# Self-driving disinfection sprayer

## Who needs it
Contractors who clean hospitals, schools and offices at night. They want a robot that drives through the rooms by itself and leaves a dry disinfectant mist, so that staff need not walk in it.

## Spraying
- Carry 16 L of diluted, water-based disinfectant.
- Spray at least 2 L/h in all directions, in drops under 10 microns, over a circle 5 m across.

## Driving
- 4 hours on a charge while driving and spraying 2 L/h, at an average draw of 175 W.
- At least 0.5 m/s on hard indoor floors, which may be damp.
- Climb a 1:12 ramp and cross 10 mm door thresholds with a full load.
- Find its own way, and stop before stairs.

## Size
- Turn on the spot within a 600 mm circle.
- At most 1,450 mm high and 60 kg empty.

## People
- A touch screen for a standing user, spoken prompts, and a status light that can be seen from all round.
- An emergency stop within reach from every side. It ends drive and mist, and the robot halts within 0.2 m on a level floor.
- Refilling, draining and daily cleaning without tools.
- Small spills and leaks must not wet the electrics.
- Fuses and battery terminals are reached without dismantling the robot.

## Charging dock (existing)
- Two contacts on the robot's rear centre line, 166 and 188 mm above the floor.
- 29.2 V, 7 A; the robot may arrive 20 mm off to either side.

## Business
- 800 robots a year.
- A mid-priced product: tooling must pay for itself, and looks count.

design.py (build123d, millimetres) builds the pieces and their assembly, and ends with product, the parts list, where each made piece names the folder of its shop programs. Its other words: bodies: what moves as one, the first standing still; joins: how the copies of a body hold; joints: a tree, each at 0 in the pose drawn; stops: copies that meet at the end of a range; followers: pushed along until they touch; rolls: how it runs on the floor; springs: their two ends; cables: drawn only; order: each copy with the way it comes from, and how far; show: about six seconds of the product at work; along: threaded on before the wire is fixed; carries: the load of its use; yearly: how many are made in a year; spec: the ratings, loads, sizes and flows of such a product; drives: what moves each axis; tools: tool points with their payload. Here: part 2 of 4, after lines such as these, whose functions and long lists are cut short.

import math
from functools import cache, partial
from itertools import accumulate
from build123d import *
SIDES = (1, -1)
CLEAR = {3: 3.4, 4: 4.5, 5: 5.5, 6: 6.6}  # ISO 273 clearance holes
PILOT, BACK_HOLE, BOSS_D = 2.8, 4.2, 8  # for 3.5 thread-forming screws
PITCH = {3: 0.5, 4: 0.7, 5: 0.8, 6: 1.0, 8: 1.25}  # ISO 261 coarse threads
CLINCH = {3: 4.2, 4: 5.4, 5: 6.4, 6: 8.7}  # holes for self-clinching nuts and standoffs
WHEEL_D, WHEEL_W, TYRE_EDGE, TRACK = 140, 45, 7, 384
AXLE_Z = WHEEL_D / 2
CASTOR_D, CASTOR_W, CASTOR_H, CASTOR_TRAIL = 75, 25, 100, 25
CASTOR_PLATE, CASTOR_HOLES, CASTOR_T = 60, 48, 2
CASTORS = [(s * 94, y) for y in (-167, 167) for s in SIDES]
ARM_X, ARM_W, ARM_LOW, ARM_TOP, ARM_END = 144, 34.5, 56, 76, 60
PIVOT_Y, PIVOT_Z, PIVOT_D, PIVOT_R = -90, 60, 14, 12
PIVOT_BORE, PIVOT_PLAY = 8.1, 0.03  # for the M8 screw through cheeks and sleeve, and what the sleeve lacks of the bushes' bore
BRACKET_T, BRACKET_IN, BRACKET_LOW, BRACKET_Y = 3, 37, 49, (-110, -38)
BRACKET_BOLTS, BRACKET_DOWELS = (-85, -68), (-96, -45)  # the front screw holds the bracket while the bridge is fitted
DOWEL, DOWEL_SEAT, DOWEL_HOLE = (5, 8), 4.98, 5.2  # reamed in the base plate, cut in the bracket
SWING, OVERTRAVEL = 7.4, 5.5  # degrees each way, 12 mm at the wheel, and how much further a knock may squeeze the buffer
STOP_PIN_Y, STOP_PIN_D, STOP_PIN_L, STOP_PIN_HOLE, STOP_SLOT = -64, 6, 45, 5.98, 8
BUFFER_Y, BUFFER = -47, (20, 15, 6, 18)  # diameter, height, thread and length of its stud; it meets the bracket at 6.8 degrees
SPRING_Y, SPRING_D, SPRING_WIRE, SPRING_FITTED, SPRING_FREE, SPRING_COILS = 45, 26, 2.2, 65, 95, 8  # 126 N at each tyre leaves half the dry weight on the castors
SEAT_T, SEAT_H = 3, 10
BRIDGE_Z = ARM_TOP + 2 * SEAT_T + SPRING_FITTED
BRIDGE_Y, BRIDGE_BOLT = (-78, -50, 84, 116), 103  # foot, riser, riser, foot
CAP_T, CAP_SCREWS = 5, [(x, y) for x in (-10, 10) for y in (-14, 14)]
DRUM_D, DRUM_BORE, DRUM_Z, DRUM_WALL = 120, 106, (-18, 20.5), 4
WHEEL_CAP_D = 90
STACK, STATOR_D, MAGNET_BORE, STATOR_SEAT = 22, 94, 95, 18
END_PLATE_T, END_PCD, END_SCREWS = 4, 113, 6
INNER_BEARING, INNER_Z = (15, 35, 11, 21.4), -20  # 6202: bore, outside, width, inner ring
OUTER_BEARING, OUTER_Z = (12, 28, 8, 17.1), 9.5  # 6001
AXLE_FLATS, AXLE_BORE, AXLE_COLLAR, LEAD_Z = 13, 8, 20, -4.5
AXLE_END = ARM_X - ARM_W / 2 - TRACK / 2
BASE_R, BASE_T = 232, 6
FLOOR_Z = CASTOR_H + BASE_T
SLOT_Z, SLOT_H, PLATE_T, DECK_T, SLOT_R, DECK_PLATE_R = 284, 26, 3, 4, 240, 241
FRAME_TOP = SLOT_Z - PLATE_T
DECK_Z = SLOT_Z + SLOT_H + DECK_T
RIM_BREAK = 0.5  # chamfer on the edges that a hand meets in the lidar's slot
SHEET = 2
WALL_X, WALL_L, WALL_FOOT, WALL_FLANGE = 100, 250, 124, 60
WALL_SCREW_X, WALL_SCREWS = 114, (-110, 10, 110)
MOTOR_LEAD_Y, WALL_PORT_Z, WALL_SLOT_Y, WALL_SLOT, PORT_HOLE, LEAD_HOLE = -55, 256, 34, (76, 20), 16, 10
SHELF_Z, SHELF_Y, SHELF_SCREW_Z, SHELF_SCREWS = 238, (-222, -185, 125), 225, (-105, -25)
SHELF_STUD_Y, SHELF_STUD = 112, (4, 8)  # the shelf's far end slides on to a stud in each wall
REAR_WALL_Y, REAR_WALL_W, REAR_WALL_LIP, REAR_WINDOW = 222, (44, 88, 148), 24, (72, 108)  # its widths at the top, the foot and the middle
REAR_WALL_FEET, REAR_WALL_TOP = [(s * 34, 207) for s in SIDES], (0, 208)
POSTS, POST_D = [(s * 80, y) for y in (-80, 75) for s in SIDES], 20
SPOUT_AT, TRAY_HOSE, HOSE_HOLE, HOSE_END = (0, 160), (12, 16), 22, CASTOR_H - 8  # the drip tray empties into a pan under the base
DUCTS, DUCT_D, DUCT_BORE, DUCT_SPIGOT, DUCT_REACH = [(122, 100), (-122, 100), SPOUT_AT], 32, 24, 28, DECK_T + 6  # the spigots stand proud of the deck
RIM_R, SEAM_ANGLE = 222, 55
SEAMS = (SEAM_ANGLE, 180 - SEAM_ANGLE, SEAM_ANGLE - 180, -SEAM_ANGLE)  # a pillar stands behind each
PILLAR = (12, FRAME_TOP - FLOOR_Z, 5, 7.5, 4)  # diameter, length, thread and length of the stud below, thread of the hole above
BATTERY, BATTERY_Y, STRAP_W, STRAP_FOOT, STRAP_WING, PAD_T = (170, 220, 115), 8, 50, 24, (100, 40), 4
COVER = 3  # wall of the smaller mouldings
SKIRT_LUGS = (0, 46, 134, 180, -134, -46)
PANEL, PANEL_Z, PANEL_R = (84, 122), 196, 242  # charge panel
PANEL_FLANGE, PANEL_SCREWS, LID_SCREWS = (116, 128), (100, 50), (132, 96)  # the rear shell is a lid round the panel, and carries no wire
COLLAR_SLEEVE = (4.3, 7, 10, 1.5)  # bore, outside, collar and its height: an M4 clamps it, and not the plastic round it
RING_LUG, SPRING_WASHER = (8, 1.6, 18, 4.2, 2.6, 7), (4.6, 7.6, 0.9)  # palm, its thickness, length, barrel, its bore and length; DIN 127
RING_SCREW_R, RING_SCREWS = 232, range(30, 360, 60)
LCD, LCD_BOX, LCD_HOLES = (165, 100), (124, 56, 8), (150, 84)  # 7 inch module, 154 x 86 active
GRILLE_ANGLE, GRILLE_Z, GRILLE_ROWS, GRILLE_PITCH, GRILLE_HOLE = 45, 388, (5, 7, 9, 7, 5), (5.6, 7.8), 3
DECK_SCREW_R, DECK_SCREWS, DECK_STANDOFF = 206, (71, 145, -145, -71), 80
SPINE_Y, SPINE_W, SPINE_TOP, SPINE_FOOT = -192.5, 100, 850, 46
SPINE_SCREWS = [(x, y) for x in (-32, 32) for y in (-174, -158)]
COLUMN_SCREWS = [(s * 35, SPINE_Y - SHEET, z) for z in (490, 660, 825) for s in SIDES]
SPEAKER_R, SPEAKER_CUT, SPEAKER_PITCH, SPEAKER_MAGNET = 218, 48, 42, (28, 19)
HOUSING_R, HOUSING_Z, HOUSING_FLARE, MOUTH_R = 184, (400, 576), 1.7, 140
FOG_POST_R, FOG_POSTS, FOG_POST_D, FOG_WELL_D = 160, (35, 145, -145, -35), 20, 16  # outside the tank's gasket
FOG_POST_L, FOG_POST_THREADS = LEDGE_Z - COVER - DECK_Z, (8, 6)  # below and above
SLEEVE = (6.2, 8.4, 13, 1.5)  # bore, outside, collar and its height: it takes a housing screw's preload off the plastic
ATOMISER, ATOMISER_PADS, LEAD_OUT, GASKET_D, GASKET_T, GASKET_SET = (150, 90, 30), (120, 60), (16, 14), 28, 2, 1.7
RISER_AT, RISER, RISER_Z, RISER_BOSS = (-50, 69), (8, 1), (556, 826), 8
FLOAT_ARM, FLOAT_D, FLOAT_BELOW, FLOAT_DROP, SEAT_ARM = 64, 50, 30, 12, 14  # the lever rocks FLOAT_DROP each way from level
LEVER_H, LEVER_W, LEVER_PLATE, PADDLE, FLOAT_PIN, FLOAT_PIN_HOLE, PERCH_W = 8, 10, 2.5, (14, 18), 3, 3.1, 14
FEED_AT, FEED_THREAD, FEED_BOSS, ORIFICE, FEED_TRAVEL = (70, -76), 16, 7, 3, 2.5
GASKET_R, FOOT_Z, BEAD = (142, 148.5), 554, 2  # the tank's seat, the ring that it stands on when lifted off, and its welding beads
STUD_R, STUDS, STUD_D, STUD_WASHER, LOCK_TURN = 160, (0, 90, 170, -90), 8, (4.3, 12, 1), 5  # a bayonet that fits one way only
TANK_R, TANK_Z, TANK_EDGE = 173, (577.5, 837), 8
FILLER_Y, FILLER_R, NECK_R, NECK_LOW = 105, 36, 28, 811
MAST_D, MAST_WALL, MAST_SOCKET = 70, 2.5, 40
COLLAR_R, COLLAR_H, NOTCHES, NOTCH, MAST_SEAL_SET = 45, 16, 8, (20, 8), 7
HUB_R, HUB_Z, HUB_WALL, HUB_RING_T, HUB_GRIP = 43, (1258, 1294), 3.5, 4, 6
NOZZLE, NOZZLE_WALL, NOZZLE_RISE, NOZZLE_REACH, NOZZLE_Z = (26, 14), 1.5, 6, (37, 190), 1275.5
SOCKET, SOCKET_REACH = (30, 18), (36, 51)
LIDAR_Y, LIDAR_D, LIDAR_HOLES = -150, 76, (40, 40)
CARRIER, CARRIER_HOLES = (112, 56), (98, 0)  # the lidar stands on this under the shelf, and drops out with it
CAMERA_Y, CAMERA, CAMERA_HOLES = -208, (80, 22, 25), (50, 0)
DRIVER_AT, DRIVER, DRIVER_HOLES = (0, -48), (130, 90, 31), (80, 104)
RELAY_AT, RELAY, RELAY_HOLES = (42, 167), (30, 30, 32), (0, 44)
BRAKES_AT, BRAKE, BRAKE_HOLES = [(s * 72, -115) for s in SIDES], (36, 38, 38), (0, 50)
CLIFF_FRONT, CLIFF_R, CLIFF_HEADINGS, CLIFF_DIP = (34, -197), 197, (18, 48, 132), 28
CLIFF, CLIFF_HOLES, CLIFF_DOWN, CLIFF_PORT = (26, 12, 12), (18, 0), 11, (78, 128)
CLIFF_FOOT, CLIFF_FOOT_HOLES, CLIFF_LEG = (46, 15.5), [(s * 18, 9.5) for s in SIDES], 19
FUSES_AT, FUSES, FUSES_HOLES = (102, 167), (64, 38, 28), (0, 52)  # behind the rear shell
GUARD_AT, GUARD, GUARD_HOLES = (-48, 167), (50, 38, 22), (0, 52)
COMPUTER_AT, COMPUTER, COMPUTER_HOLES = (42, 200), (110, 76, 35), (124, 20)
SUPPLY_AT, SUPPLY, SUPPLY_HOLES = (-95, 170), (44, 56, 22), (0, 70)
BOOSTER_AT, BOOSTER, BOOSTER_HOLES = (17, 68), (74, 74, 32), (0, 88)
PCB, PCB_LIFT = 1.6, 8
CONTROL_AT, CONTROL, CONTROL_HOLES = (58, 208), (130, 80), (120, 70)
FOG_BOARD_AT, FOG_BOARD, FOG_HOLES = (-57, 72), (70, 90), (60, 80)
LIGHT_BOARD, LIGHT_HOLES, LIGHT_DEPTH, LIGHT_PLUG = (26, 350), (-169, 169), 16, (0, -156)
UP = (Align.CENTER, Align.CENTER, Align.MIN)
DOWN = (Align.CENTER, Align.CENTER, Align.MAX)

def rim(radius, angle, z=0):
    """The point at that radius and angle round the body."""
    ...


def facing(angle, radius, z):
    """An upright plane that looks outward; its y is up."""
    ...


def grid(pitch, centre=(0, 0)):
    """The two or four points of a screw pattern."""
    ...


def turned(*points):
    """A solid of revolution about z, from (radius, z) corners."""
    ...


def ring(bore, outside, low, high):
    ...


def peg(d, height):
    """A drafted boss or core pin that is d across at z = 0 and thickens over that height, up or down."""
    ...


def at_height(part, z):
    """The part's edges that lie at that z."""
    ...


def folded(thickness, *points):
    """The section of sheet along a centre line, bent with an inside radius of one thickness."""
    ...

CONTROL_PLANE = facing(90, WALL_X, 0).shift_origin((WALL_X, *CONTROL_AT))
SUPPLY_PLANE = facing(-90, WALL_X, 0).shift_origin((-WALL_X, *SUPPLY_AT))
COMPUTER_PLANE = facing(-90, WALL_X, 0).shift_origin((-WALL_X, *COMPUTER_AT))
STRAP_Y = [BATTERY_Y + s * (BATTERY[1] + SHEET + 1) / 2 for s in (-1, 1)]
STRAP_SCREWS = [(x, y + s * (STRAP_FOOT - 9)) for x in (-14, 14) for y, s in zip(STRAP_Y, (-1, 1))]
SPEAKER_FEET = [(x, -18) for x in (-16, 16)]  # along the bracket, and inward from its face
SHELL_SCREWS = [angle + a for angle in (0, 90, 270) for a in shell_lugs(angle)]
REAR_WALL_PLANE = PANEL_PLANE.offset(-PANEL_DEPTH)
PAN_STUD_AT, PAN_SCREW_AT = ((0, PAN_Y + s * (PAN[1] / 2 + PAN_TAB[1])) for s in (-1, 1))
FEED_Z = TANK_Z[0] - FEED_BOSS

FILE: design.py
def make_float_lever():
    with BuildPart() as lever:
        with BuildSketch(Plane.XY.offset(LEVER_H / 2)):
            with Locations((6 - FLOAT_ARM, 0)):
                Rectangle(FLOAT_ARM + SEAT_ARM - 3, 3, align=(Align.MIN, Align.CENTER))
            Rectangle(7, LEVER_W)
        extrude(amount=-LEVER_H, taper=1)
        with BuildSketch(Plane.XY.offset(LEVER_H / 2)):
            with Locations((SEAT_ARM - 0.5, 0)):
                RectangleRounded(*PADDLE, 2)
            with Locations((-FLOAT_ARM, 0)):
                Circle(7)
                Circle(CLEAR[4] / 2, mode=Mode.SUBTRACT)
        extrude(amount=-LEVER_PLATE)
        Cylinder(FLOAT_PIN / 2 + 0.15, 30, rotation=(90, 0, 0), mode=Mode.SUBTRACT)
    return lever.part


def flat_ring(bore, outside):
    with BuildPart() as gasket:
        with BuildSketch():
            Circle(outside / 2)
            Circle(bore / 2, mode=Mode.SUBTRACT)
        extrude(amount=GASKET_T)
    return gasket.part


def make_atomiser_gasket():
    return flat_ring(LEAD_OUT[0], GASKET_D)


def make_tank_gasket():
    return flat_ring(2 * GASKET_R[0], 2 * GASKET_R[1])


CHIMNEY_R, FLOOR_RIBS, RIB_H = 30, 10, 10
STUD_Z, STUD_PILOT = HOUSING_Z[1] - COVER - 0.2, 10


def tank_floor_moulding():
    """The floor is hot-plate welded to the shell on two beads, which are moulded 0.8 higher than they are left"""
    low, top, w = TANK_Z[0], TANK_Z[0] + COVER, COVER
    with BuildPart() as floor:
        add(turned((CHIMNEY_R, top + BEAD), (CHIMNEY_R + w, top + BEAD), (CHIMNEY_R + w, top), (TANK_R - w, top), (TANK_R - w, top + BEAD), (TANK_R, top + BEAD), (TANK_R, low),
                   (MOUTH_R, low), (MOUTH_R - 0.4, FOOT_Z + 1), (MOUTH_R - 1.2, FOOT_Z), (MOUTH_R - 2.6, FOOT_Z), (MOUTH_R - w, low), (CHIMNEY_R, low)))
        with BuildSketch(Plane.XY.offset(low)):
            with PolarLocations(CHIMNEY_R + 3, FLOOR_RIBS):
                Rectangle(MOUTH_R - CHIMNEY_R - 4.5, SHEET, align=(Align.MIN, Align.CENTER))
        extrude(amount=-RIB_H, taper=1)
        with Locations(*[rim(STUD_R, a, STUD_Z) for a in STUDS]):  # blind bosses: the bayonet's studs
            r, high = STUD_D / 2, STUD_PILOT + 2.5
            add(turned((0, 0), (r - 0.1, 0), (r, low + w / 2 - STUD_Z), (r - 0.1, high), (0, high)))
            Cylinder(PILOT / 2, STUD_PILOT, align=UP, mode=Mode.SUBTRACT)
        with Locations((*FEED_AT, FEED_Z)):
            add(peg(FEED_THREAD + 2 * w, FEED_BOSS + w / 2))
            add(peg(FEED_THREAD - 2, FEED_BOSS + w), mode=Mode.SUBTRACT)
        with Locations((*RISER_AT, low - RISER_BOSS)):
            add(peg(RISER[0] + 4, RISER_BOSS + w / 2))
            add(peg(RISER[0] + 0.05, RISER_BOSS + w), mode=Mode.SUBTRACT)
    return floor.part


def make_tank_floor():
    with BuildPart() as floor:
        add(tank_floor_moulding())
        with Locations((*FEED_AT, FEED_Z)):
            Cylinder(FEED_THREAD / 2, FEED_BOSS + COVER, align=UP, mode=Mode.SUBTRACT)
    return floor.part


def make_air_riser():
    d, wall = RISER
    with BuildPart() as riser:
        with BuildSketch():
            Circle(d / 2)
            Circle(d / 2 - wall, mode=Mode.SUBTRACT)
        extrude(amount=RISER_Z[1] - RISER_Z[0])
    return riser.part


def make_tank_shell():
    low, top, w = TANK_Z[0] + COVER + BEAD, TANK_Z[1], COVER
    seat, socket, crown = top - MAST_SOCKET, MAST_D / 2 + 0.1, TANK_R - 2.4
    with BuildPart() as tank:
        with BuildSketch(Plane.XZ) as section:
            Polygon((TANK_R, low), (crown, top), (socket + 0.4, top), (socket, seat), (CHIMNEY_R + 2.2, seat), (CHIMNEY_R, low), (CHIMNEY_R + w, low),
                    (CHIMNEY_R + w + 2.2, seat - w), (socket + w, seat - w), (socket + w + 0.4, top - w), (crown - w, top - w), (TANK_R - w, low), align=None)
            corners = section.vertices().filter_by(lambda v: v.X > crown - 5 and v.Y > seat).sort_by(Axis.Y)
            fillet(corners[1], TANK_EDGE)
            fillet(section.vertices().sort_by_distance(corners[0])[0], TANK_EDGE - w)
        revolve(axis=Axis.Z)
        with Locations((0, FILLER_Y)):  # sunk filler neck
            add(turned((0, top), (FILLER_R + w, top), (FILLER_R + w - 0.1, top - 4 - w), (NECK_R + w, top - 4 - w), (NECK_R + w - 0.3, NECK_LOW - w), (0, NECK_LOW - w)))
            add(turned((0, top), (FILLER_R, top), (FILLER_R - 0.1, top - 4), (NECK_R + 0.25, top - 4), (NECK_R, NECK_LOW), (NECK_R - 4, NECK_LOW),
                       (NECK_R - 4.1, NECK_LOW - w), (0, NECK_LOW - w)), mode=Mode.SUBTRACT)
    return tank.part


def make_filler_plug():  # airtight
    with BuildPart() as plug:
        add(turned((0, 0), (FILLER_R - 1, 0), (FILLER_R - 0.9, -4), (NECK_R + 0.7, -4), (NECK_R + 0.6, -15), (NECK_R - 1, -17), (NECK_R - 3, -17), (NECK_R - 3.2, -4), (0, -4)))
        with Locations((0, FILLER_R + 12, 0)):
            Hole(18, 4)  # finger notch
    return plug.part


def make_mast_seal():
    with BuildPart() as seal:
        with BuildSketch():
            Circle(COLLAR_R - 2.8)
            Circle(MAST_D / 2 - 0.9, mode=Mode.SUBTRACT)
        extrude(amount=NOTCH[1])
    return seal.part


def collar_notches():
    with BuildPart() as notches:
        with BuildSketch(*[facing(360 * k / NOTCHES, COLLAR_R - 5.5, 0) for k in range(NOTCHES)]):
            Trapezoid(*NOTCH, 85, align=(Align.CENTER, Align.MIN))
        extrude(amount=8)
    return notches.part


def make_mast_collar():
    bore, skirt = MAST_D / 2 + 0.3, COLLAR_R - 2.5
    with BuildPart() as collar:
        add(turned((COLLAR_R, 0), (COLLAR_R - 0.3, COLLAR_H - 4), (bore + 2.5, COLLAR_H), (bore, COLLAR_H), (bore + 0.1, MAST_SEAL_SET), (bore + 2, MAST_SEAL_SET),
                   (bore + 2.5, COLLAR_H - 3), (skirt - 0.2, COLLAR_H - 5.5), (skirt, 0)))
        add(collar_notches(), mode=Mode.SUBTRACT)
    return collar.part


MAST_L = HUB_Z[0] + HUB_GRIP - TANK_Z[1] + MAST_SOCKET


def make_mast():
    with BuildPart() as mast:
        with BuildSketch():
            Circle(MAST_D / 2)
            Circle(MAST_D / 2 - MAST_WALL, mode=Mode.SUBTRACT)
        extrude(amount=MAST_L)
    return mast.part


def make_hub_ring():
    bore, grip = MAST_D / 2 - 0.4, HUB_R - HUB_WALL + 0.4
    with BuildPart() as sleeve:
        add(turned((bore + 1, -HUB_RING_T), (HUB_R + 0.4, -HUB_RING_T), (HUB_R + 0.3, 0), (grip, 0), (grip - 0.1, HUB_GRIP), (grip - 1, HUB_GRIP + 1.5),
                   (bore - 2, HUB_GRIP + 1.5), (bore - 2, HUB_GRIP), (bore, HUB_GRIP), (bore + 0.1, 1 - HUB_RING_T)))
    return sleeve.part


def hub_port(angle):
    """The opening for one nozzle socket; it widens outward."""
    with BuildPart() as port:
        with BuildSketch(facing(angle, HUB_R - 10, NOZZLE_Z - HUB_Z[0])):
            RectangleRounded(SOCKET[0] - 0.6, SOCKET[1] - 0.6, 2)
        extrude(amount=30, taper=-1)
    return port.part


def make_nozzle_hub():
    high = HUB_Z[1] - HUB_Z[0]
    with BuildPart() as hub:
        with Locations((0, 0, high)):
            add(peg(2 * HUB_R - 0.8, -high))
        fillet(hub.edges().group_by(Axis.Z)[-1], 2.5)
        with Locations((0, 0, high - HUB_WALL)):
            add(peg(2 * (HUB_R - HUB_WALL) - 0.7, -high), mode=Mode.SUBTRACT)
        add([hub_port(angle) for angle in range(0, 360, 90)], mode=Mode.SUBTRACT)
    return hub.part


NOZZLE_TILT = Location((HUB_R, 0, 0), (0, -NOZZLE_RISE, 0))


def make_nozzle_socket():
    with BuildPart() as socket:
        with BuildSketch(Plane.YZ.offset(SOCKET_REACH[0])):
            RectangleRounded(SOCKET[0] + 0.3, SOCKET[1] + 0.3, 2)
        extrude(amount=SOCKET_REACH[1] - SOCKET_REACH[0])
        with Locations(NOZZLE_TILT):
            Box(30, NOZZLE[0] - 0.4, NOZZLE[1] - 0.4, mode=Mode.SUBTRACT)
    return socket.part


def make_nozzle_arm():
    with BuildPart() as arm:
        with BuildSketch(Plane.YZ):
            RectangleRounded(*NOZZLE, NOZZLE_WALL + 0.5)
            RectangleRounded(NOZZLE[0] - 2 * NOZZLE_WALL, NOZZLE[1] - 2 * NOZZLE_WALL, 0.5, mode=Mode.SUBTRACT)
        extrude(amount=NOZZLE_REACH[1] - NOZZLE_REACH[0])
    return arm.part


# ---------------------------------------------------------------- hub motors and suspension

def make_tyre():
    with BuildPart() as tyre:
        Cylinder(WHEEL_D / 2, WHEEL_W)
        fillet(tyre.edges().filter_by(GeomType.CIRCLE), TYRE_EDGE)
        add(turned((0, -WHEEL_W / 2), (DRUM_D / 2 + 0.3, -WHEEL_W / 2), (DRUM_D / 2 + 0.2, DRUM_Z[0]), (DRUM_D / 2 - 0.3, DRUM_Z[0] + 2), (DRUM_D / 2 - 0.3, DRUM_Z[1]),
                   (WHEEL_CAP_D / 2 + 0.5, DRUM_Z[1]), (WHEEL_CAP_D / 2 + 0.5, WHEEL_W / 2), (0, WHEEL_W / 2)), mode=Mode.SUBTRACT)
    return tyre.part


def make_wheel_cap():
    with BuildPart() as cap:
        Cylinder(WHEEL_CAP_D / 2, SHEET, align=UP)
    return cap.part


RING_PRESS, OUTER_RELIEF = 0.02, 12  # N7 seats, since the outer rings turn
DRUM_BOSS, DRUM_RECESS, OUTER_SEAT, OUTER_END = OUTER_BEARING[1] / 2 + 4, DRUM_BORE / 2 - 2, (OUTER_BEARING[1] - RING_PRESS) / 2, OUTER_Z + OUTER_BEARING[2]
DRUM_SEATS = [  # for the magnet ring and the bearing, from the mouth inward
    (DRUM_BORE / 2 + 0.5, DRUM_Z[0]), (DRUM_BORE / 2, DRUM_Z[0] + 0.5), (DRUM_BORE / 2, STACK / 2), (OUTER_SEAT + 0.5, STACK / 2), (OUTER_SEAT, STACK / 2 + 0.5),
    (OUTER_SEAT, OUTER_END), (OUTER_RELIEF, OUTER_END), (OUTER_RELIEF, OUTER_END + 0.8)]
END_HOLES = [rim(END_PCD / 2, 360 * k / END_SCREWS)[:2] for k in range(END_SCREWS)]
END_THREAD = 8.5


def make_motor_drum():
    with BuildPart() as drum:
        add(turned(*DRUM_SEATS, (0, DRUM_SEATS[-1][1]), (0, DRUM_Z[1]), (DRUM_D / 2 - 0.5, DRUM_Z[1]), (DRUM_D / 2, DRUM_Z[1] - 0.5), (DRUM_D / 2, DRUM_Z[0])))
        add(ring(2 * DRUM_BOSS, 2 * DRUM_RECESS, 0, DRUM_Z[1] - DRUM_WALL), mode=Mode.SUBTRACT)  # room for the coils
        with Locations(*[(*p, DRUM_Z[0]) for p in END_HOLES]):
            Cylinder(1.5, END_THREAD, align=UP, mode=Mode.SUBTRACT)
            Cylinder(1.25, END_THREAD + 2, align=UP, mode=Mode.SUBTRACT)
    return drum.part


END_LOW, END_TOP, END_PILOT = DRUM_Z[0] - END_PLATE_T, INNER_Z + INNER_BEARING[2], 2.5
INNER_SEAT, END_SEAL, PILOT_R = (INNER_BEARING[1] - RING_PRESS) / 2, INNER_BEARING[0] / 2 + 0.3, (DRUM_BORE - 0.1) / 2
END_BOSS = INNER_BEARING[1] / 2 + 4
END_RIM = [(PILOT_R - 3, DRUM_Z[0] + END_PILOT), (PILOT_R - 0.5, DRUM_Z[0] + END_PILOT), (PILOT_R, DRUM_Z[0] + END_PILOT - 0.5), (PILOT_R, DRUM_Z[0])]
END_SEATS = [(INNER_SEAT + 0.5, END_TOP), (INNER_SEAT, END_TOP - 0.5), (INNER_SEAT, INNER_Z), (INNER_SEAT - 3, INNER_Z), (INNER_SEAT - 3, INNER_Z - 0.6), (END_SEAL, INNER_Z - 0.6)]


def make_end_plate():
    face = DRUM_Z[0]
    with BuildPart() as plate:
        add(turned((END_SEAL, END_LOW), (DRUM_D / 2, END_LOW), (DRUM_D / 2, face), *END_RIM[::-1], (END_RIM[0][0], face), (END_BOSS, face), (END_BOSS, END_TOP), *END_SEATS))
        with Locations(*[(*p, face) for p in END_HOLES]):
            Hole(CLEAR[3] / 2, 5)
    return plate.part


STATOR_WEB, LEAD_D, AXLE_SLOT = 7, 7, INNER_BEARING[0] + 0.1
JOURNAL, END_PLAY = -0.01, 0.3  # g6 seats, on which the standing inner rings slide; the outboard ring stands clear of its shoulder
AXLE_STEPS = [  # diameter and outer end of each step, from the inner end out
    (INNER_BEARING[0] + JOURNAL, INNER_Z + INNER_BEARING[2]), (AXLE_COLLAR, 0), (STATOR_SEAT + 0.04, STATOR_WEB), (15, OUTER_Z - END_PLAY), (OUTER_BEARING[0] + JOURNAL, OUTER_END - 0.3)]


def make_axle():  # the stator's seat is knurled
    with BuildPart() as axle:
        start = AXLE_END
        for d, end in AXLE_STEPS:
            with Locations((0, 0, start)):
                Cylinder(d / 2, end - start, align=UP)
            start = end
        ends = axle.edges().group_by(Axis.Z)
        chamfer([*ends[0], *ends[-1], axle.edges().filter_by_position(Axis.Z, STATOR_WEB, STATOR_WEB).sort_by(SortBy.RADIUS)[-1]], 0.5)
        with Locations(*[(s * (AXLE_FLATS / 2 + 2), 0, AXLE_END) for s in SIDES]):
            Box(4, 20, ARM_W, align=UP, mode=Mode.SUBTRACT)
        add(turned((0, AXLE_END), (AXLE_BORE / 2, AXLE_END), (AXLE_BORE / 2, LEAD_Z + LEAD_D / 2), (0, LEAD_Z + LEAD_D / 2 + 1.45)), mode=Mode.SUBTRACT)  # the leads' way
        with Locations(Location((0, 0, LEAD_Z), (-90, 0, 0))):
            Cylinder(LEAD_D / 2, AXLE_COLLAR, align=UP, mode=Mode.SUBTRACT)
    return axle.part


ARM_TAPS = [(BUFFER[2], BUFFER[3] + 2, (0, BUFFER_Y)), (5, 10, (0, SPRING_Y)), *[(5, 10, p) for p in CAP_SCREWS]]  # thread, depth, place
BUSH = (PIVOT_D, 16, 22, 12)  # bore, outside, flange, length


def arm_outline():
    with BuildSketch() as outline:
        Polygon((PIVOT_Y, PIVOT_Z - PIVOT_R), (-52, PIVOT_Z - PIVOT_R), (-25, ARM_LOW), (ARM_END, ARM_LOW), (ARM_END, ARM_TOP), (-62, ARM_TOP),
                (-76, PIVOT_Z + PIVOT_R), (PIVOT_Y, PIVOT_Z + PIVOT_R), align=None)
        fillet(outline.vertices().group_by(Axis.X)[-1], 3)
        fillet(outline.vertices().filter_by(lambda v: PIVOT_Y < v.X < 0), 20)
        with Locations((PIVOT_Y, PIVOT_Z)):
            Circle(PIVOT_R)
    return outline.sketch


def make_suspension_arm():
    with BuildPart() as arm:
        extrude(Plane.YZ * arm_outline(), amount=ARM_W / 2, both=True)
        with Locations((0, 0, AXLE_Z - AXLE_FLATS / 2)):
            Box(2 * ARM_W, AXLE_SLOT, 20, align=UP, mode=Mode.SUBTRACT)
        for y, d in ((PIVOT_Y, BUSH[1]), (STOP_PIN_Y, STOP_PIN_HOLE)):
            with Locations(Location((0, y, PIVOT_Z), (0, 90, 0))):
                Cylinder(d / 2, 2 * ARM_W, mode=Mode.SUBTRACT)
        chamfer(arm.edges().filter_by(GeomType.CIRCLE).filter_by(lambda e: e.is_closed), 0.5)
        for d, depth, place in ARM_TAPS:
            with Locations((*place, ARM_TOP)):
                Cylinder(d / 2, depth, align=DOWN, mode=Mode.SUBTRACT)
                Cylinder((d - PITCH[d]) / 2, depth + 2, align=DOWN, mode=Mode.SUBTRACT)
    return arm.part


def make_axle_cap():
    with BuildPart() as cap:
        with BuildSketch():
            RectangleRounded(ARM_W, 43, 4)
            with Locations(*CAP_SCREWS):
                Circle(CLEAR[5] / 2, mode=Mode.SUBTRACT)
        extrude(amount=CAP_T)
    return cap.part


def droop_slot():
    """The droop pin lands in its lower end; upward the pin runs free, and leaves the blow to the buffer."""
    radius = STOP_PIN_Y - PIVOT_Y
    spare = 2 * math.degrees(math.asin((STOP_SLOT - STOP_PIN_D) / 4 / radius))
    with BuildSketch() as slot:
        with BuildLine(mode=Mode.PRIVATE) as path:
            CenterArc((PIVOT_Y, PIVOT_Z), radius, spare - SWING, 2 * SWING + OVERTRAVEL - 2 * spare)
        SlotArc(path.edge(), STOP_SLOT)
    return slot.sketch


def make_pivot_bracket():
    t, (front, back) = BRACKET_T, BRACKET_Y
    half, top = (BRACKET_IN + t) / 2, CASTOR_H - t / 2
    with BuildPart() as bracket:
        extrude(Plane.XZ.offset(-back) * folded(t, (-half, BRACKET_LOW), (-half, top), (half, top), (half, BRACKET_LOW)), amount=back - front - 2 * t)
        extrude(Plane.YZ * folded(t, (front + t / 2, BRACKET_LOW), (front + t / 2, top), (back, top)), amount=BRACKET_IN / 2 - t - 0.5, both=True)
        with BuildSketch(Plane.YZ):
            Polygon((back, BRACKET_LOW), (back, BRACKET_LOW + 16), (back - 12, BRACKET_LOW), align=None)
            add(droop_slot())
            with Locations((PIVOT_Y, PIVOT_Z)):
                Circle(PIVOT_BORE / 2)
        extrude(amount=BRACKET_IN, both=True, mode=Mode.SUBTRACT)
        with Locations(*[(0, y, CASTOR_H) for y in BRACKET_BOLTS]):
            Hole(CLINCH[6] / 2, t)
        with BuildSketch(Plane.XY.offset(CASTOR_H)):  # a hole and a slot for the dowels that aim the wheel
            with Locations((0, BRACKET_DOWELS[0])):
                Circle(DOWEL_HOLE / 2)
            with Locations((0, BRACKET_DOWELS[1])):
                SlotCenterToCenter(1.5, DOWEL_HOLE, rotation=90)
        extrude(amount=-t, mode=Mode.SUBTRACT)
    return bracket.part


SLEEVE_R, SLEEVE_CHAMFER = (PIVOT_D - PIVOT_PLAY) / 2, 0.3


def make_pivot_sleeve():  # the screw clamps it between the cheeks, and the arm's bushes turn on it
    with BuildPart() as sleeve:
        Cylinder(SLEEVE_R, BRACKET_IN)
        chamfer(sleeve.edges().filter_by(GeomType.CIRCLE), SLEEVE_CHAMFER)
        Hole(PIVOT_BORE / 2)
    return sleeve.part


def make_spring_bridge():
    t, (a, b, c, d) = BRACKET_T, BRIDGE_Y
    foot, top = FLOOR_Z + t / 2, BRIDGE_Z + t / 2
    with BuildPart() as bridge:
        extrude(Plane.YZ * folded(t, (a, foot), (b, foot), (b, top), (c, top), (c, foot), (d, foot)), amount=16, both=True)
        with Locations(*[(0, y, FLOOR_Z) for y in (BRACKET_BOLTS[1], BRIDGE_BOLT)]):
            Hole(CLEAR[6] / 2, 2 * t)
        with Locations((0, SPRING_Y, BRIDGE_Z)):
            Hole(CLEAR[5] / 2, 2 * t)
    return bridge.part


SEAT_R, SPIGOT_R = SPRING_D / 2 + 1, SPRING_D / 2 - SPRING_WIRE - 0.7
SEAT_SPIGOT = [(SPIGOT_R - 1, SEAT_H), (SPIGOT_R, SEAT_H - 1), (SPIGOT_R, SEAT_T), (SEAT_R, SEAT_T)]


def make_spring_seat():
    with BuildPart() as seat:
        add(turned(*SEAT_SPIGOT, (SEAT_R, 0), (CLEAR[5] / 2, 0), (CLEAR[5] / 2, SEAT_H)))
    return seat.part


def make_suspension_spring():
    with BuildPart() as spring:
        add(ring(SPRING_D - 2 * SPRING_WIRE, SPRING_D, 0, SPRING_FITTED))
    return spring.part


# ---------------------------------------------------------------- frame

def holes(*groups):
    """A sketch of round holes, from (diameter, places) pairs."""
    with BuildSketch() as sketch:
        for d, places in groups:
            with Locations(*[p[:2] for p in places]):
                Circle(d / 2)
    return sketch.sketch


CASTOR_SCREWS = [p for c in CASTORS for p in grid((CASTOR_HOLES, CASTOR_HOLES), c)]
WALL_FEET = [(s * WALL_SCREW_X, y) for s in SIDES for y in WALL_SCREWS]
LEAD_PORTS = [(s * WALL_SCREW_X, MOTOR_LEAD_Y) for s in SIDES] + [CLIFF_PORT]
FLOOR_UNIT_SCREWS = grid(FUSES_HOLES, FUSES_AT) + grid(GUARD_HOLES, GUARD_AT) + grid(RELAY_HOLES, RELAY_AT)
LEFT_CLIFFS = [(CLIFF_FRONT if a == CLIFF_HEADINGS[0] else rim(CLIFF_R, a)[:2], a) for a in CLIFF_HEADINGS]
CLIFFS = [Location((s * x, y, CASTOR_H), s * a + 180) for s in SIDES for (x, y), a in LEFT_CLIFFS[::-s]]  # as the cable passes them; each looks along its y
CLIFF_SCREWS = [tuple((place * Pos(p)).position)[:2] for place in CLIFFS for p in CLIFF_FOOT_HOLES]
CLIFF_SEAT = Location((0, 0, -SHEET / 2), (-90 - CLIFF_DIP, 0, 0)) * Pos(0, CLIFF_DOWN, SHEET / 2)  # on the bracket's leg
DOWELS = [(s * ARM_X, y) for s in SIDES for y in BRACKET_DOWELS]
BASE_HOLES = [(CLEAR[5], STRAP_SCREWS), (CLEAR[4], [rim(RIM_R, a) for a in SHELL_SCREWS]), (DOWEL_SEAT, DOWELS), (LEAD_HOLE, LEAD_PORTS), (HOSE_HOLE, [SPOUT_AT])]
BASE_TAPS = [(6, CASTOR_SCREWS + [(s * ARM_X, BRIDGE_BOLT) for s in SIDES]), (5, WALL_FEET + REAR_WALL_FEET + [rim(RIM_R, a) for a in SEAMS]),
             (4, FLOOR_UNIT_SCREWS + CLIFF_SCREWS + [PAN_STUD_AT, PAN_SCREW_AT] + [rim(RIM_R, a) for a in SKIRT_LUGS])]


def make_base_plate():
    with BuildPart() as plate:
        with BuildSketch(Plane.XY.offset(CASTOR_H)) as plan:
            Circle(BASE_R)
            for s in SIDES:  # room for the wheel and its arm
                Polygon(*[(s * x, y) for x, y in ((125, -26), (166, -26), (166, -74), (250, -74), (250, 76), (125, 76))][::s], align=None, mode=Mode.SUBTRACT)
            fillet(plan.vertices().filter_by(lambda v: abs(v.X) > 100), 4)
        extrude(amount=BASE_T)
        extrude(holes(*BASE_TAPS, *BASE_HOLES, (CLEAR[6], [(s * ARM_X, y) for s in SIDES for y in BRACKET_BOLTS])), amount=FLOOR_Z, mode=Mode.SUBTRACT)
    return plate.part


def make_cliff_bracket():
    dip, (wide, long), z = math.radians(CLIFF_DIP), CLIFF_FOOT, -SHEET / 2
    with BuildPart() as bracket:
        extrude(Plane.YZ * folded(SHEET, (long, z), (0, z), (-CLIFF_LEG * math.sin(dip), z - CLIFF_LEG * math.cos(dip))), amount=CLIFF[0] / 2, both=True)
        with BuildSketch():
            with Locations((0, long)):
                RectangleRounded(wide, 2 * (long - CLIFF_FOOT_HOLES[0][1]), 3, align=(Align.CENTER, Align.MAX))
            with Locations(*CLIFF_FOOT_HOLES):
                Circle(CLEAR[4] / 2, mode=Mode.SUBTRACT)
        extrude(amount=-SHEET)
        extrude(CLIFF_SEAT * holes((CLEAR[3], grid(CLIFF_HOLES)), (7, [(0, 0)])), amount=-SHEET, mode=Mode.SUBTRACT)
    return bracket.part


def on_wall(plane, pitch):
    """The (y, z) of a unit's screws on a frame wall."""
    return [tuple(plane.from_local_coords(p))[1:] for p in grid(pitch)]


WALL_CLINCH = {1: (CLINCH[3], on_wall(CONTROL_PLANE, CONTROL_HOLES)), -1: (CLINCH[4], on_wall(COMPUTER_PLANE, COMPUTER_HOLES) + on_wall(SUPPLY_PLANE, SUPPLY_HOLES))}

def frame_wall(side):
    x, low, top = side * (WALL_X - SHEET / 2), FLOOR_Z + SHEET / 2, FRAME_TOP - SHEET / 2
    with BuildPart() as wall:
        extrude(Plane.XZ * folded(SHEET, (side * WALL_FOOT, low), (x, low), (x, top), (side * WALL_FLANGE, top)), amount=WALL_L / 2, both=True)
        extrude(Plane.YZ * holes(WALL_CLINCH[side], (CLEAR[4], [(y, SHELF_SCREW_Z) for y in SHELF_SCREWS]), (SHELF_STUD[0], [(SHELF_STUD_Y, SHELF_SCREW_Z)]),
                                 (PORT_HOLE, [(MOTOR_LEAD_Y, WALL_PORT_Z)])), amount=150, both=True, mode=Mode.SUBTRACT)
        with BuildSketch(Plane.YZ):
            with Locations((WALL_SLOT_Y, WALL_PORT_Z)):
                SlotOverall(*WALL_SLOT)  # cable way
            with Locations((0, FLOOR_Z + 34), (80, FLOOR_Z + 34)):
                SlotOverall(56, 26)  # air for the battery
        extrude(amount=150, both=True, mode=Mode.SUBTRACT)
        with BuildSketch(Plane.XY.offset(FLOOR_Z)):
            with Locations((side * WALL_FOOT, MOTOR_LEAD_Y)):
                SlotCenterToCenter(2 * (WALL_FOOT - WALL_SCREW_X), LEAD_HOLE + 5)  # round the motor lead's grommet
        extrude(amount=SHEET, mode=Mode.SUBTRACT)
        extrude(holes((CLEAR[5], WALL_FEET), (CLINCH[6], POSTS)), amount=FRAME_TOP, mode=Mode.SUBTRACT)
    return wall.part


def make_left_wall():
    return frame_wall(1)


def make_right_wall():
    return frame_wall(-1)


REAR_WALL_NUTS = grid(PANEL_SCREWS) + grid(LID_SCREWS)


def make_rear_wall():  # it carries the charge panel and takes the dock's knocks
    y, foot, top, (neck, base, middle) = REAR_WALL_Y - SHEET / 2, FLOOR_Z + SHEET / 2, FRAME_TOP - SHEET / 2, REAR_WALL_W
    with BuildPart() as wall:
        for z, width, s in ((foot, base, -1), (top, neck, 1)):
            extrude(Plane.YZ * folded(SHEET, (REAR_WALL_Y - REAR_WALL_LIP, z), (y, z), (y, PANEL_Z + s * PANEL_FLANGE[1] / 2)), amount=width / 2, both=True)
        with BuildSketch(REAR_WALL_PLANE):
            RectangleRounded(middle, PANEL_FLANGE[1], 6)
            with Locations((0, -SHEET)):
                RectangleRounded(*REAR_WINDOW, 6, mode=Mode.SUBTRACT)
            with Locations(*REAR_WALL_NUTS):
                Circle(CLINCH[4] / 2, mode=Mode.SUBTRACT)
        extrude(amount=-SHEET)
        extrude(Plane.XY.offset(FRAME_TOP) * holes((CLINCH[4], [REAR_WALL_TOP])), amount=-SHEET, mode=Mode.SUBTRACT)
        extrude(holes((CLEAR[5], REAR_WALL_FEET)), amount=FLOOR_Z + SHEET, mode=Mode.SUBTRACT)
    return wall.part


SHELF_UNITS = [(DRIVER_HOLES, DRIVER_AT), (BOOSTER_HOLES, BOOSTER_AT), *[(BRAKE_HOLES, at) for at in BRAKES_AT]]
SHELF_NUTS = [p for unit in SHELF_UNITS for p in grid(*unit)]
CAMERA_SCREWS, LIDAR_SCREWS, CARRIER_SCREWS = grid(CAMERA_HOLES, (0, CAMERA_Y)), grid(LIDAR_HOLES, (0, LIDAR_Y)), grid(CARRIER_HOLES, (0, LIDAR_Y))
LIDAR_Z = SHELF_Z - SHEET
SHELF_X = WALL_X - SHEET


def make_shelf():
    nose, shoulder, back = SHELF_Y
    x, top = SHELF_X - SHEET / 2, SHELF_Z - SHEET / 2
    with BuildPart() as shelf:
        extrude(Plane.XZ.offset(-back) * folded(SHEET, (-x, SHELF_Z - 22), (-x, top), (x, top), (x, SHELF_Z - 22)), amount=back - shoulder)
        with BuildSketch(Plane.XY.offset(SHELF_Z - SHEET)):
            Polygon((-85, shoulder), (-50, nose), (50, nose), (85, shoulder), align=None)
        extrude(amount=SHEET)
        extrude(holes((CLINCH[4], SHELF_NUTS + CARRIER_SCREWS), (CLINCH[3], grid(FOG_HOLES, FOG_BOARD_AT)), (CLEAR[4], CAMERA_SCREWS), (LIDAR_D + 2, [(0, LIDAR_Y)])),
                amount=SHELF_Z, mode=Mode.SUBTRACT)
        with BuildSketch(Plane.YZ):
            with Locations(*[(y, SHELF_SCREW_Z) for y in SHELF_SCREWS]):
                Circle(CLINCH[4] / 2)
            with Locations((back, SHELF_SCREW_Z)):
                SlotCenterToCenter(2 * (back - SHELF_STUD_Y + 1), SHELF_STUD[0] + 0.3)
        extrude(amount=WALL_X, both=True, mode=Mode.SUBTRACT)
    return shelf.part


def make_lidar_carrier():
    with BuildPart() as carrier:
        with BuildSketch():
            RectangleRounded(*CARRIER, 8)
            add(holes((CLEAR[4], grid(LIDAR_HOLES) + grid(CARRIER_HOLES)), (PORT_HOLE, [(0, 0)])), mode=Mode.SUBTRACT)
        extrude(amount=SHEET)
    return carrier.part


BATTERY_TOP = FLOOR_Z + BATTERY[2]
STRAP_Z = BATTERY_TOP + 0.7 * PAD_T  # it squeezes the pad


def make_battery_strap():  # screwed from below, so that it slides out to the front with the battery
    (front, back), foot, top = STRAP_Y, FLOOR_Z + SHEET / 2, STRAP_Z + SHEET / 2
    side, tip = (BATTERY[0] + SHEET + 1) / 2, top - STRAP_WING[1]
    with BuildPart() as strap:
        extrude(Plane.YZ * folded(SHEET, (front - STRAP_FOOT, foot), (front, foot), (front, top), (back, top), (back, foot), (back + STRAP_FOOT, foot)),
                amount=STRAP_W / 2, both=True)
        extrude(Plane.XZ.offset(-BATTERY_Y) * folded(SHEET, (-side, tip), (-side, top), (side, top), (side, tip)), amount=STRAP_WING[0] / 2, both=True)  # wings stop it sideways
        extrude(holes((CLINCH[5], STRAP_SCREWS)), amount=BATTERY_TOP, mode=Mode.SUBTRACT)
    return strap.part


def make_battery_pad():
    with BuildPart() as pad:
        with BuildSketch():
            RectangleRounded(STRAP_W, BATTERY[1] - 20, 5)
        extrude(amount=PAD_T)
    return pad.part


POST_SPIGOT, SPIGOT_H, SUNK_HOLE, SUNK_D = 12, 2.5, 4.8, 9
DECK_POST, CABLE_POST = ([(spigot / 2 - 0.5, -high), (spigot / 2, 0.5 - high), (spigot / 2, 0), (d / 2, 0)]
                         for spigot, high, d in ((POST_SPIGOT, SPIGOT_H, POST_D), (DUCT_SPIGOT, DUCT_REACH, DUCT_D)))


SLOT_SCREWS = [rim(RIM_R, a)[:2] for a in SEAMS] + [REAR_WALL_TOP]
LIDAR_PORT = LIDAR_D + 4


def make_slot_plate():
    with BuildPart() as plate:
        with Locations((0, 0, FRAME_TOP)):
            Cylinder(SLOT_R, PLATE_T, align=UP)
        extrude(holes((LIDAR_PORT, [(0, LIDAR_Y)])), amount=SLOT_Z, mode=Mode.SUBTRACT)
        chamfer(at_height(plate, SLOT_Z), RIM_BREAK)
        extrude(holes((POST_SPIGOT + 0.3, POSTS), (DUCT_SPIGOT + 0.3, DUCTS)), amount=SLOT_Z, mode=Mode.SUBTRACT)
        with Locations(*[(*p, SLOT_Z) for p in SLOT_SCREWS]):
            CounterSinkHole(SUNK_HOLE / 2, SUNK_D / 2, PLATE_T, 90)
    return plate.part


SPEAKER_PLACES = [facing(s * GRILLE_ANGLE, SPEAKER_R, GRILLE_Z).location for s in SIDES]
SPEAKER_SCREWS = [tuple((place * Pos(x, 0, z)).position)[:2] for place in SPEAKER_PLACES for x, z in SPEAKER_FEET]
RING_GATE = (0, RING_SCREW_R)  # the deck plate clears the stub of the light ring's gate
DECK_TAPS = [(FOG_POST_THREADS[0], [rim(FOG_POST_R, a) for a in FOG_POSTS]),
             (4, SPINE_SCREWS + SPEAKER_SCREWS + [rim(RING_SCREW_R, a) for a in RING_SCREWS] + [rim(DECK_SCREW_R, a) for a in DECK_SCREWS])]


def make_deck_plate():
    with BuildPart() as plate:
        with Locations((0, 0, DECK_Z)):
            Cylinder(DECK_PLATE_R, DECK_T, align=DOWN)
        chamfer(at_height(plate, DECK_Z - DECK_T), RIM_BREAK)
        extrude(holes(*DECK_TAPS, (CLEAR[6], POSTS), (DUCT_SPIGOT + 0.3, DUCTS), (7, [RING_GATE])), amount=DECK_Z, mode=Mode.SUBTRACT)
    return plate.part


def make_deck_post():
    with BuildPart() as post:
        add(turned((CLEAR[6] / 2, -SPIGOT_H), *DECK_POST, (POST_D / 2, SLOT_H), (CLEAR[6] / 2, SLOT_H)))
    return post.part


def make_cable_post():
    with BuildPart() as post:
        add(turned((DUCT_BORE / 2, -DUCT_REACH), *CABLE_POST, (DUCT_D / 2, SLOT_H / 2), (DUCT_BORE / 2, SLOT_H / 2)))
        mirror(about=Plane.XY.offset(SLOT_H / 2))
    return post.part


TOMMY_D, FOG_TOMMY_D, TOMMY_DOWN = 4, 8, 30  # cross holes for a tommy bar


def blind_tap(d):
    """Tap drill, depth of thread and depth of drilling."""
    return round(d - PITCH[d], 1), 2 * d + 3, 2.5 * d + 3


def tapped_hole(d):
    core, tapped, drilled = blind_tap(d)
    return turned((0, 0), (d / 2, 0), (d / 2, -tapped), (core / 2, -tapped), (core / 2, -drilled), (0, -drilled))


def stud_relief(d):
    """Its width and its root diameter."""
    return 1.5 * PITCH[d], d - 1.5 * PITCH[d]


def make_pillar():
    d, length, stud, reach, hole = PILLAR
    relief, root = stud_relief(stud)
    with BuildPart() as pillar:
        add(turned((0, -reach), (root / 2, -reach), (stud / 2, relief / 2 - reach), (stud / 2, -relief), (root / 2, -relief), (root / 2, 0), (d / 2, 0), (d / 2, length), (0, length)))
        with Locations((0, 0, length)):
            add(tapped_hole(hole), mode=Mode.SUBTRACT)
        with Locations(Location((0, 0, length - TOMMY_DOWN), (90, 0, 0))):
            Cylinder(TOMMY_D / 2, 2 * d, mode=Mode.SUBTRACT)
    return pillar.part


def make_fogger_post():  # it screws on to a steel stud in the deck
    with BuildPart() as post:
        Cylinder(FOG_POST_D / 2, FOG_POST_L, align=UP)
        for end, d in zip((Rot(180, 0, 0), Pos(0, 0, FOG_POST_L)), FOG_POST_THREADS):
            with Locations(end):
                add(tapped_hole(d), mode=Mode.SUBTRACT)
        with Locations(Location((0, 0, FOG_POST_L - TOMMY_DOWN), (90, 0, 0))):
            Cylinder(FOG_TOMMY_D / 2, 2 * FOG_POST_D, mode=Mode.SUBTRACT)
    return post.part


def make_spine():
    x, y, low = (SPINE_W - SHEET) / 2, SPINE_Y - SHEET / 2, DECK_Z + 2 * SHEET
    with BuildPart() as spine:
        extrude(Plane.XY.offset(low + 22) * folded(SHEET, (-x, SPINE_Y - 15), (-x, y), (x, y), (x, SPINE_Y - 15)), amount=SPINE_TOP - low - 22)
        extrude(Plane.YZ * folded(SHEET, (y, SPINE_TOP), (y, DECK_Z + SHEET / 2), (y + SPINE_FOOT, DECK_Z + SHEET / 2)), amount=x - 3 * SHEET, both=True)
        extrude(holes((CLEAR[4], SPINE_SCREWS)), amount=low, mode=Mode.SUBTRACT)
        extrude(Plane.XZ * holes((CLEAR[4], [(px, pz) for px, _, pz in COLUMN_SCREWS]), (30, [(0, z) for z in (DECK_Z + 28, 580, 740)])), amount=250, mode=Mode.SUBTRACT)
    return spine.part


def make_speaker_bracket():
    low = DECK_Z - GRILLE_Z + SHEET / 2
    with BuildPart() as bracket:
        extrude(Plane.YZ * folded(SHEET, (30, -SHEET / 2), (low, -SHEET / 2), (low, -28)), amount=26, both=True)
        extrude(holes((SPEAKER_CUT - 2, [(0, 0)]), (CLINCH[3], grid((SPEAKER_PITCH, SPEAKER_PITCH)))), amount=-SHEET, mode=Mode.SUBTRACT)
        extrude(Plane.XZ * holes((CLEAR[4], SPEAKER_FEET)), amount=100, mode=Mode.SUBTRACT)
    return bracket.part


def make_screen_frame():
    with BuildPart() as frame:
        with BuildSketch():
            RectangleRounded(LCD[0] + 12, LCD[1] + 14, 8)
            RectangleRounded(LCD_BOX[0] + 4, LCD_BOX[1] + 4, 4, mode=Mode.SUBTRACT)
            with Locations(*grid(LCD_HOLES)):
                Circle(CLEAR[3] / 2, mode=Mode.SUBTRACT)
        extrude(amount=SHEET)
    return frame.part


# ---------------------------------------------------------------- circuit boards

def bare_board(size, screws, d=3.2):
    with BuildPart() as board:
        with BuildSketch():
            RectangleRounded(*size, 3)
            with Locations(*screws):
                Circle(d / 2, mode=Mode.SUBTRACT)
        extrude(amount=PCB)
    return board.part


def make_control_board():
    return bare_board(CONTROL, grid(CONTROL_HOLES))


def make_fogger_board():
    return bare_board(FOG_BOARD, grid(FOG_HOLES))


def make_light_board():
    return bare_board(LIGHT_BOARD, [(0, y) for y in LIGHT_HOLES], 3.8)


# ---------------------------------------------------------------- bought: fasteners and bearings

def socket_screw(profile, key, top, depth):
    with BuildPart() as screw:
        add(turned(*profile))
        with BuildSketch(Plane.XY.offset(top)):
            RegularPolygon(key / 2, 6, major_radius=False)
        extrude(amount=-depth, mode=Mode.SUBTRACT)
    return screw.part


def shank(d, length):
    return [(0, -length), (0.38 * d, -length), (d / 2, 0.12 * d - length)]


def make_cap_screw(d, length):  # ISO 4762
    head, key = {5: (8.5, 4), 6: (10, 5), 8: (13, 6)}[d]
    return socket_screw([*shank(d, length), (d / 2, 0), (head / 2, 0), (head / 2, 0.9 * d), (0.46 * head, d), (0, d)], key, d, 0.55 * d)


def make_button_screw(d, length):  # ISO 7380
    head, key, high = (1.9 if d < 6 else 1.75) * d, {3: 2, 4: 2.5, 5: 3, 6: 4, 8: 5}[d], 0.55 * d
    return socket_screw([*shank(d, length), (d / 2, 0), (head / 2, 0), (head / 2, 0.15 * high), (0.4 * head, 0.65 * high), (0.22 * head, high), (0, high)], key, high, 0.7 * high)


def make_sunk_screw(d, length):  # ISO 10642
    return socket_screw([*shank(d, length), (d / 2, -0.62 * d), (1.12 * d, 0), (0, 0)], 2.5, 0, 0.45 * d)


def make_tapping_screw(length):  # 3.5 pan head
    with BuildPart() as screw:
        add(turned((0, -length), (0.35, -length), (1.75, 2.8 - length), (1.75, 0), (3.3, 0), (3.3, 1.7), (2.25, 2.9), (0, 2.9)))
        with Locations((0, 0, 2.9)):
            Box(3.4, 0.8, 3, mode=Mode.SUBTRACT)
            Box(0.8, 3.4, 3, mode=Mode.SUBTRACT)
    return screw.part


def make_nut(d, across, high):
    with BuildPart() as nut:
        with BuildSketch():
            RegularPolygon(across / 2, 6, major_radius=False)
            Circle(d / 2, mode=Mode.SUBTRACT)
        extrude(amount=high)
    return nut.part


def make_lock_nut(d):  # ISO 7040
    across, steel, high = {5: (8, 4.7, 6.2), 8: (13, 6.8, 9.2)}[d]
    with BuildPart() as nut:
        add(make_nut(d, across, steel))
        add(turned((d / 2, steel), (0.47 * across, steel), (0.4 * across, high), (d / 2, high)))
    return nut.part


def make_clinch_nut(d):
    body, high = {3: (6.3, 1.5), 4: (7.9, 2), 5: (8.7, 2), 6: (11, 4)}[d]
    return turned((d / 2, -0.9), (CLINCH[d] / 2, -0.9), (CLINCH[d] / 2, 0), (body / 2, 0), (body / 2, high), (d / 2, high))


def make_clinch_standoff():
    return ring(3, CLINCH[3], 0, SHEET + PCB_LIFT)


def make_clinch_stud(d, length):
    return turned((0, 0), (d / 2, 0), (d / 2, length - 0.12 * d), (0.38 * d, length), (0, length))


def make_thumb_screw():  # DIN 464 M4 x 8
    with BuildPart() as screw:
        add(turned(*shank(4, 8), (2, 0), (4, 0), (4, 6), (8, 6), (8, 9.5), (0, 9.5)))
        with Locations((0, 0, 8)):
            with PolarLocations(8, 46):
                Box(0.6, 0.6, 5, rotation=(0, 0, 45), mode=Mode.SUBTRACT)  # knurl
    return screw.part


def make_spring_washer():  # DIN 127 B, pressed flat
    bore, outside, high = SPRING_WASHER
    with BuildPart() as washer:
        add(ring(bore, outside, 0, high))
        with Locations(Location((outside / 2, 0, high / 2), (30, 0, 0))):
            Box(outside / 2, 0.3, 4 * high, mode=Mode.SUBTRACT)
    return washer.part


LUG_END = RING_LUG[2] - RING_LUG[0] / 2


def make_ring_lug():
    palm, t, _, barrel, bore, crimp = RING_LUG
    with BuildPart() as lug:
        with BuildSketch():
            Circle(palm / 2)
            Rectangle(palm / 2 + 0.1, palm, align=(Align.MIN, Align.CENTER))
            Circle(COLLAR_SLEEVE[0] / 2, mode=Mode.SUBTRACT)
        extrude(amount=t)
        for x, size, corner in ((palm / 2, (palm, t), 0.3), (LUG_END - crimp, (barrel, barrel), barrel / 2 - 0.02)):
            with BuildSketch(Plane.YZ.offset(x)):
                RectangleRounded(*size, corner, align=(Align.CENTER, Align.MIN))
        loft()
        with Locations(Location((LUG_END - crimp, 0, barrel / 2), (0, 90, 0))):
            add(ring(bore, barrel, 0, crimp))
    return lug.part


def make_standoff(d, length, stud):
    with BuildPart() as standoff:
        with BuildSketch():
            RegularPolygon({3: 5.5, 4: 7}[d] / 2, 6, major_radius=False)
        extrude(amount=length)
        Cylinder(d / 2, stud, align=DOWN)
        with Locations((0, 0, length)):
            Hole(d / 2, 2 * d)
    return standoff.part


def make_sleeve(sizes, length):
    bore, outside, collar, high = sizes
    return turned((bore / 2, -length), (outside / 2, -length), (outside / 2, 0), (collar / 2, 0), (collar / 2, high), (bore / 2, high))


def make_sleeve_seal():
    return flat_ring(*SLEEVE[1:3])


def make_stud_washer():  # ISO 7093
    return ring(*STUD_WASHER[:2], 0, STUD_WASHER[2])


def make_dowel(d, length):  # ISO 2338
    return turned((0, 0), (0.4 * d, 0), (d / 2, 0.1 * d), (d / 2, length - 0.1 * d), (0.4 * d, length), (0, length))


FORK_HALF, CLIP = LEVER_W / 2 + 3.2, (2.3, 6, 0.6)  # DIN 6799: groove, outside, thickness


def make_float_pin():
    r, groove, end = FLOAT_PIN / 2, CLIP[0] / 2, FORK_HALF + CLIP[2] + 0.05
    return turned((0, -FORK_HALF - 1), (r + 1, -FORK_HALF - 1), (r + 1, -FORK_HALF), (r, -FORK_HALF), (r, FORK_HALF), (groove, FORK_HALF), (groove, end), (r, end),
                  (r, end + 1), (r - 0.4, end + 1.5), (0, end + 1.5))


def make_float_clip():
    with BuildPart() as clip:
        with BuildSketch():
            Circle(CLIP[1] / 2)
            Circle(CLIP[0] / 2, mode=Mode.SUBTRACT)
            Rectangle(CLIP[1], 2, align=(Align.MIN, Align.CENTER), mode=Mode.SUBTRACT)
        extrude(amount=CLIP[2])
    return clip.part


def make_pivot_bush():
    bore, outside, flange, length = BUSH
    return turned((bore / 2 + 0.03, 1), (flange / 2, 1), (flange / 2, 0), (outside / 2, 0), (outside / 2, 1 - length), (bore / 2 + 0.03, 1 - length))


def make_buffer():
    d, high, stud, length = BUFFER
    return turned((0, -length), (stud / 2, -length), (stud / 2, 0), (d / 2, 0), (d / 2, high), (0, high))


def make_inner_ring(bearing):
    return ring(bearing[0], bearing[3], 0, bearing[2])


def make_outer_ring(bearing):
    return ring(bearing[3] + 0.2, bearing[1], 0, bearing[2])


def make_grommet(hole, panel):
    r = hole / 2
    return turned((r - 2, -panel - 2.5), (r - 0.3, -panel - 2.5), (r + 0.8, -panel - 0.5), (r + 0.8, -panel), (r, -panel), (r, 0), (r + 2, 0), (r + 2, 1.5), (r - 2, 1.5))


def make_slot_grommet():
    with BuildPart() as grommet:
        for low, high, grow in ((0, 1.5, 4), (-SHEET, 0, 0), (-SHEET - 1.5, -SHEET, 1.6)):
            with BuildSketch(Plane.XY.offset(low)):
                SlotOverall(WALL_SLOT[0] + grow, WALL_SLOT[1] + grow, rotation=90)
                SlotOverall(WALL_SLOT[0] - 4, WALL_SLOT[1] - 4, rotation=90, mode=Mode.SUBTRACT)
            extrude(amount=high - low)
    return grommet.part


def make_lead_sleeve():
    return ring(LEAD_D - 1, LEAD_D - 0.04, AXLE_BORE / 2, AXLE_COLLAR / 2 + 1)


# ---------------------------------------------------------------- bought: castors and motor parts

CASTOR_AXLE, CASTOR_CROWN, CASTOR_HUB = (0, -CASTOR_TRAIL, CASTOR_D / 2 - CASTOR_H), -11.5, 29


def make_castor_plate():
    with BuildPart() as plate:
        with BuildSketch():
            RectangleRounded(CASTOR_PLATE, CASTOR_PLATE, 6)
            with GridLocations(CASTOR_HOLES, CASTOR_HOLES, 2, 2):
                Circle(3.25, mode=Mode.SUBTRACT)
        extrude(amount=-CASTOR_T)
        add(turned((0, -CASTOR_T), (18, -CASTOR_T), (23, -6.9), (5, -6.9), (5, -13.6), (7.5, -13.6), (5, -16), (0, -16)))  # upper race and king pin
    return plate.part


def make_castor_fork():
    t = CASTOR_T
    with BuildPart() as fork:
        with BuildSketch(Plane.XZ):
            with Locations((0, CASTOR_CROWN - CASTOR_H)):
                RectangleRounded(CASTOR_HUB + 2 * t, 2 * CASTOR_H, 2.5 * t)
                RectangleRounded(CASTOR_HUB, 2 * CASTOR_H - 2 * t, 1.5 * t, mode=Mode.SUBTRACT)
        extrude(amount=CASTOR_D, both=True)
        with BuildSketch(Plane.YZ) as side:
            Polygon((25, CASTOR_CROWN), (-27, CASTOR_CROWN), (-CASTOR_TRAIL - 12, CASTOR_AXLE[2] - 11), (13 - CASTOR_TRAIL, CASTOR_AXLE[2] - 11), (25, CASTOR_CROWN - 16), align=None)
            fillet(side.vertices().group_by(Axis.Y)[0], 8)
        extrude(amount=CASTOR_D, both=True, mode=Mode.INTERSECT)
        add(turned((0, CASTOR_CROWN), (25, CASTOR_CROWN), (23, -7), (0, -7)))  # lower race
        Cylinder(5.1, 40, mode=Mode.SUBTRACT)
        with Locations(Location(CASTOR_AXLE, (0, 90, 0))):
            Cylinder(4, CASTOR_HUB + 2 * t + 8)
            with Locations((0, 0, CASTOR_HUB / 2 + t), (0, 0, -CASTOR_HUB / 2 - t - 4)):
                add(make_nut(8, 13, 4))
    return fork.part


def make_castor_wheel():
    with BuildPart() as wheel:
        with Locations(Location(CASTOR_AXLE, (0, 90, 0))):
            Cylinder(CASTOR_D / 2, CASTOR_W)
            fillet(wheel.edges().filter_by(GeomType.CIRCLE), 10)
            with Locations((0, 0, CASTOR_W / 2), (0, 0, -CASTOR_W / 2)):
                Cylinder(23, 12, mode=Mode.SUBTRACT)
            Cylinder(10, CASTOR_HUB - 0.4)
            Cylinder(4.05, CASTOR_HUB, mode=Mode.SUBTRACT)
    return wheel.part


WINDING = (31, 43, 15)  # inner and outer radius, and how far the coils stand from the middle
READER_Y, READER_H, BOARD_LEGS, BOARD_PEG = END_BOSS + 6.5, 5, [rim(END_BOSS + 6.5, 180 + s * 35) for s in SIDES], 2.5


def make_stator():
    with BuildPart() as stator:
        with BuildSketch():
            Circle(STATOR_D / 2)
            with PolarLocations(STATOR_D / 2, 27):
                Rectangle(8, 2.5, mode=Mode.SUBTRACT)  # slot mouths
            Circle(WINDING[0], mode=Mode.SUBTRACT)
        extrude(amount=STACK / 2, both=True)
        add(ring(STATOR_SEAT, 2 * WINDING[0], 0, STATOR_WEB))
        with Locations(*BOARD_LEGS):
            Hole(BOARD_PEG / 2 + 0.02, STATOR_WEB)
    return stator.part


def make_end_winding():
    with BuildPart() as coils:
        with BuildSketch():
            with PolarLocations((WINDING[0] + WINDING[1]) / 2, 27, 180 / 27):
                RectangleRounded(WINDING[1] - WINDING[0] - 1, 6, 2)
        extrude(amount=WINDING[2] - STACK / 2)
        add(ring(2 * WINDING[0], 2 * WINDING[0] + 3, 0, 2))
    return coils.part


def make_magnet_ring():
    with BuildPart() as rotor:
        add(ring(MAGNET_BORE, DRUM_BORE - 0.08, -STACK / 2, STACK / 2))
        with PolarLocations(MAGNET_BORE / 2, 30):
            Box(5, 1, STACK, mode=Mode.SUBTRACT)  # gaps between the magnets
    return rotor.part


def make_sensor_board():
    with BuildPart() as board:
        with BuildSketch(Plane.XY.offset(-WINDING[2])):
            Circle(WINDING[1])
            Circle(END_BOSS + 4, mode=Mode.SUBTRACT)
            Polygon((0, 0), (60, 50), (-60, 50), align=None, mode=Mode.INTERSECT)
        extrude(amount=-1.2)
        with Locations((0, READER_Y, -WINDING[2])):
            Box(8, 4, READER_H, align=UP)  # encoder reader
        with Locations(*BOARD_LEGS):  # legs, pegged into the stator's web
            Cylinder(2, WINDING[2], align=DOWN)
            Cylinder(BOARD_PEG / 2, 4, align=UP)
    return board.part


def make_encoder_ring():
    return ring(2 * END_BOSS + 0.08, 2 * END_BOSS + 7, -14.5, -9.5)
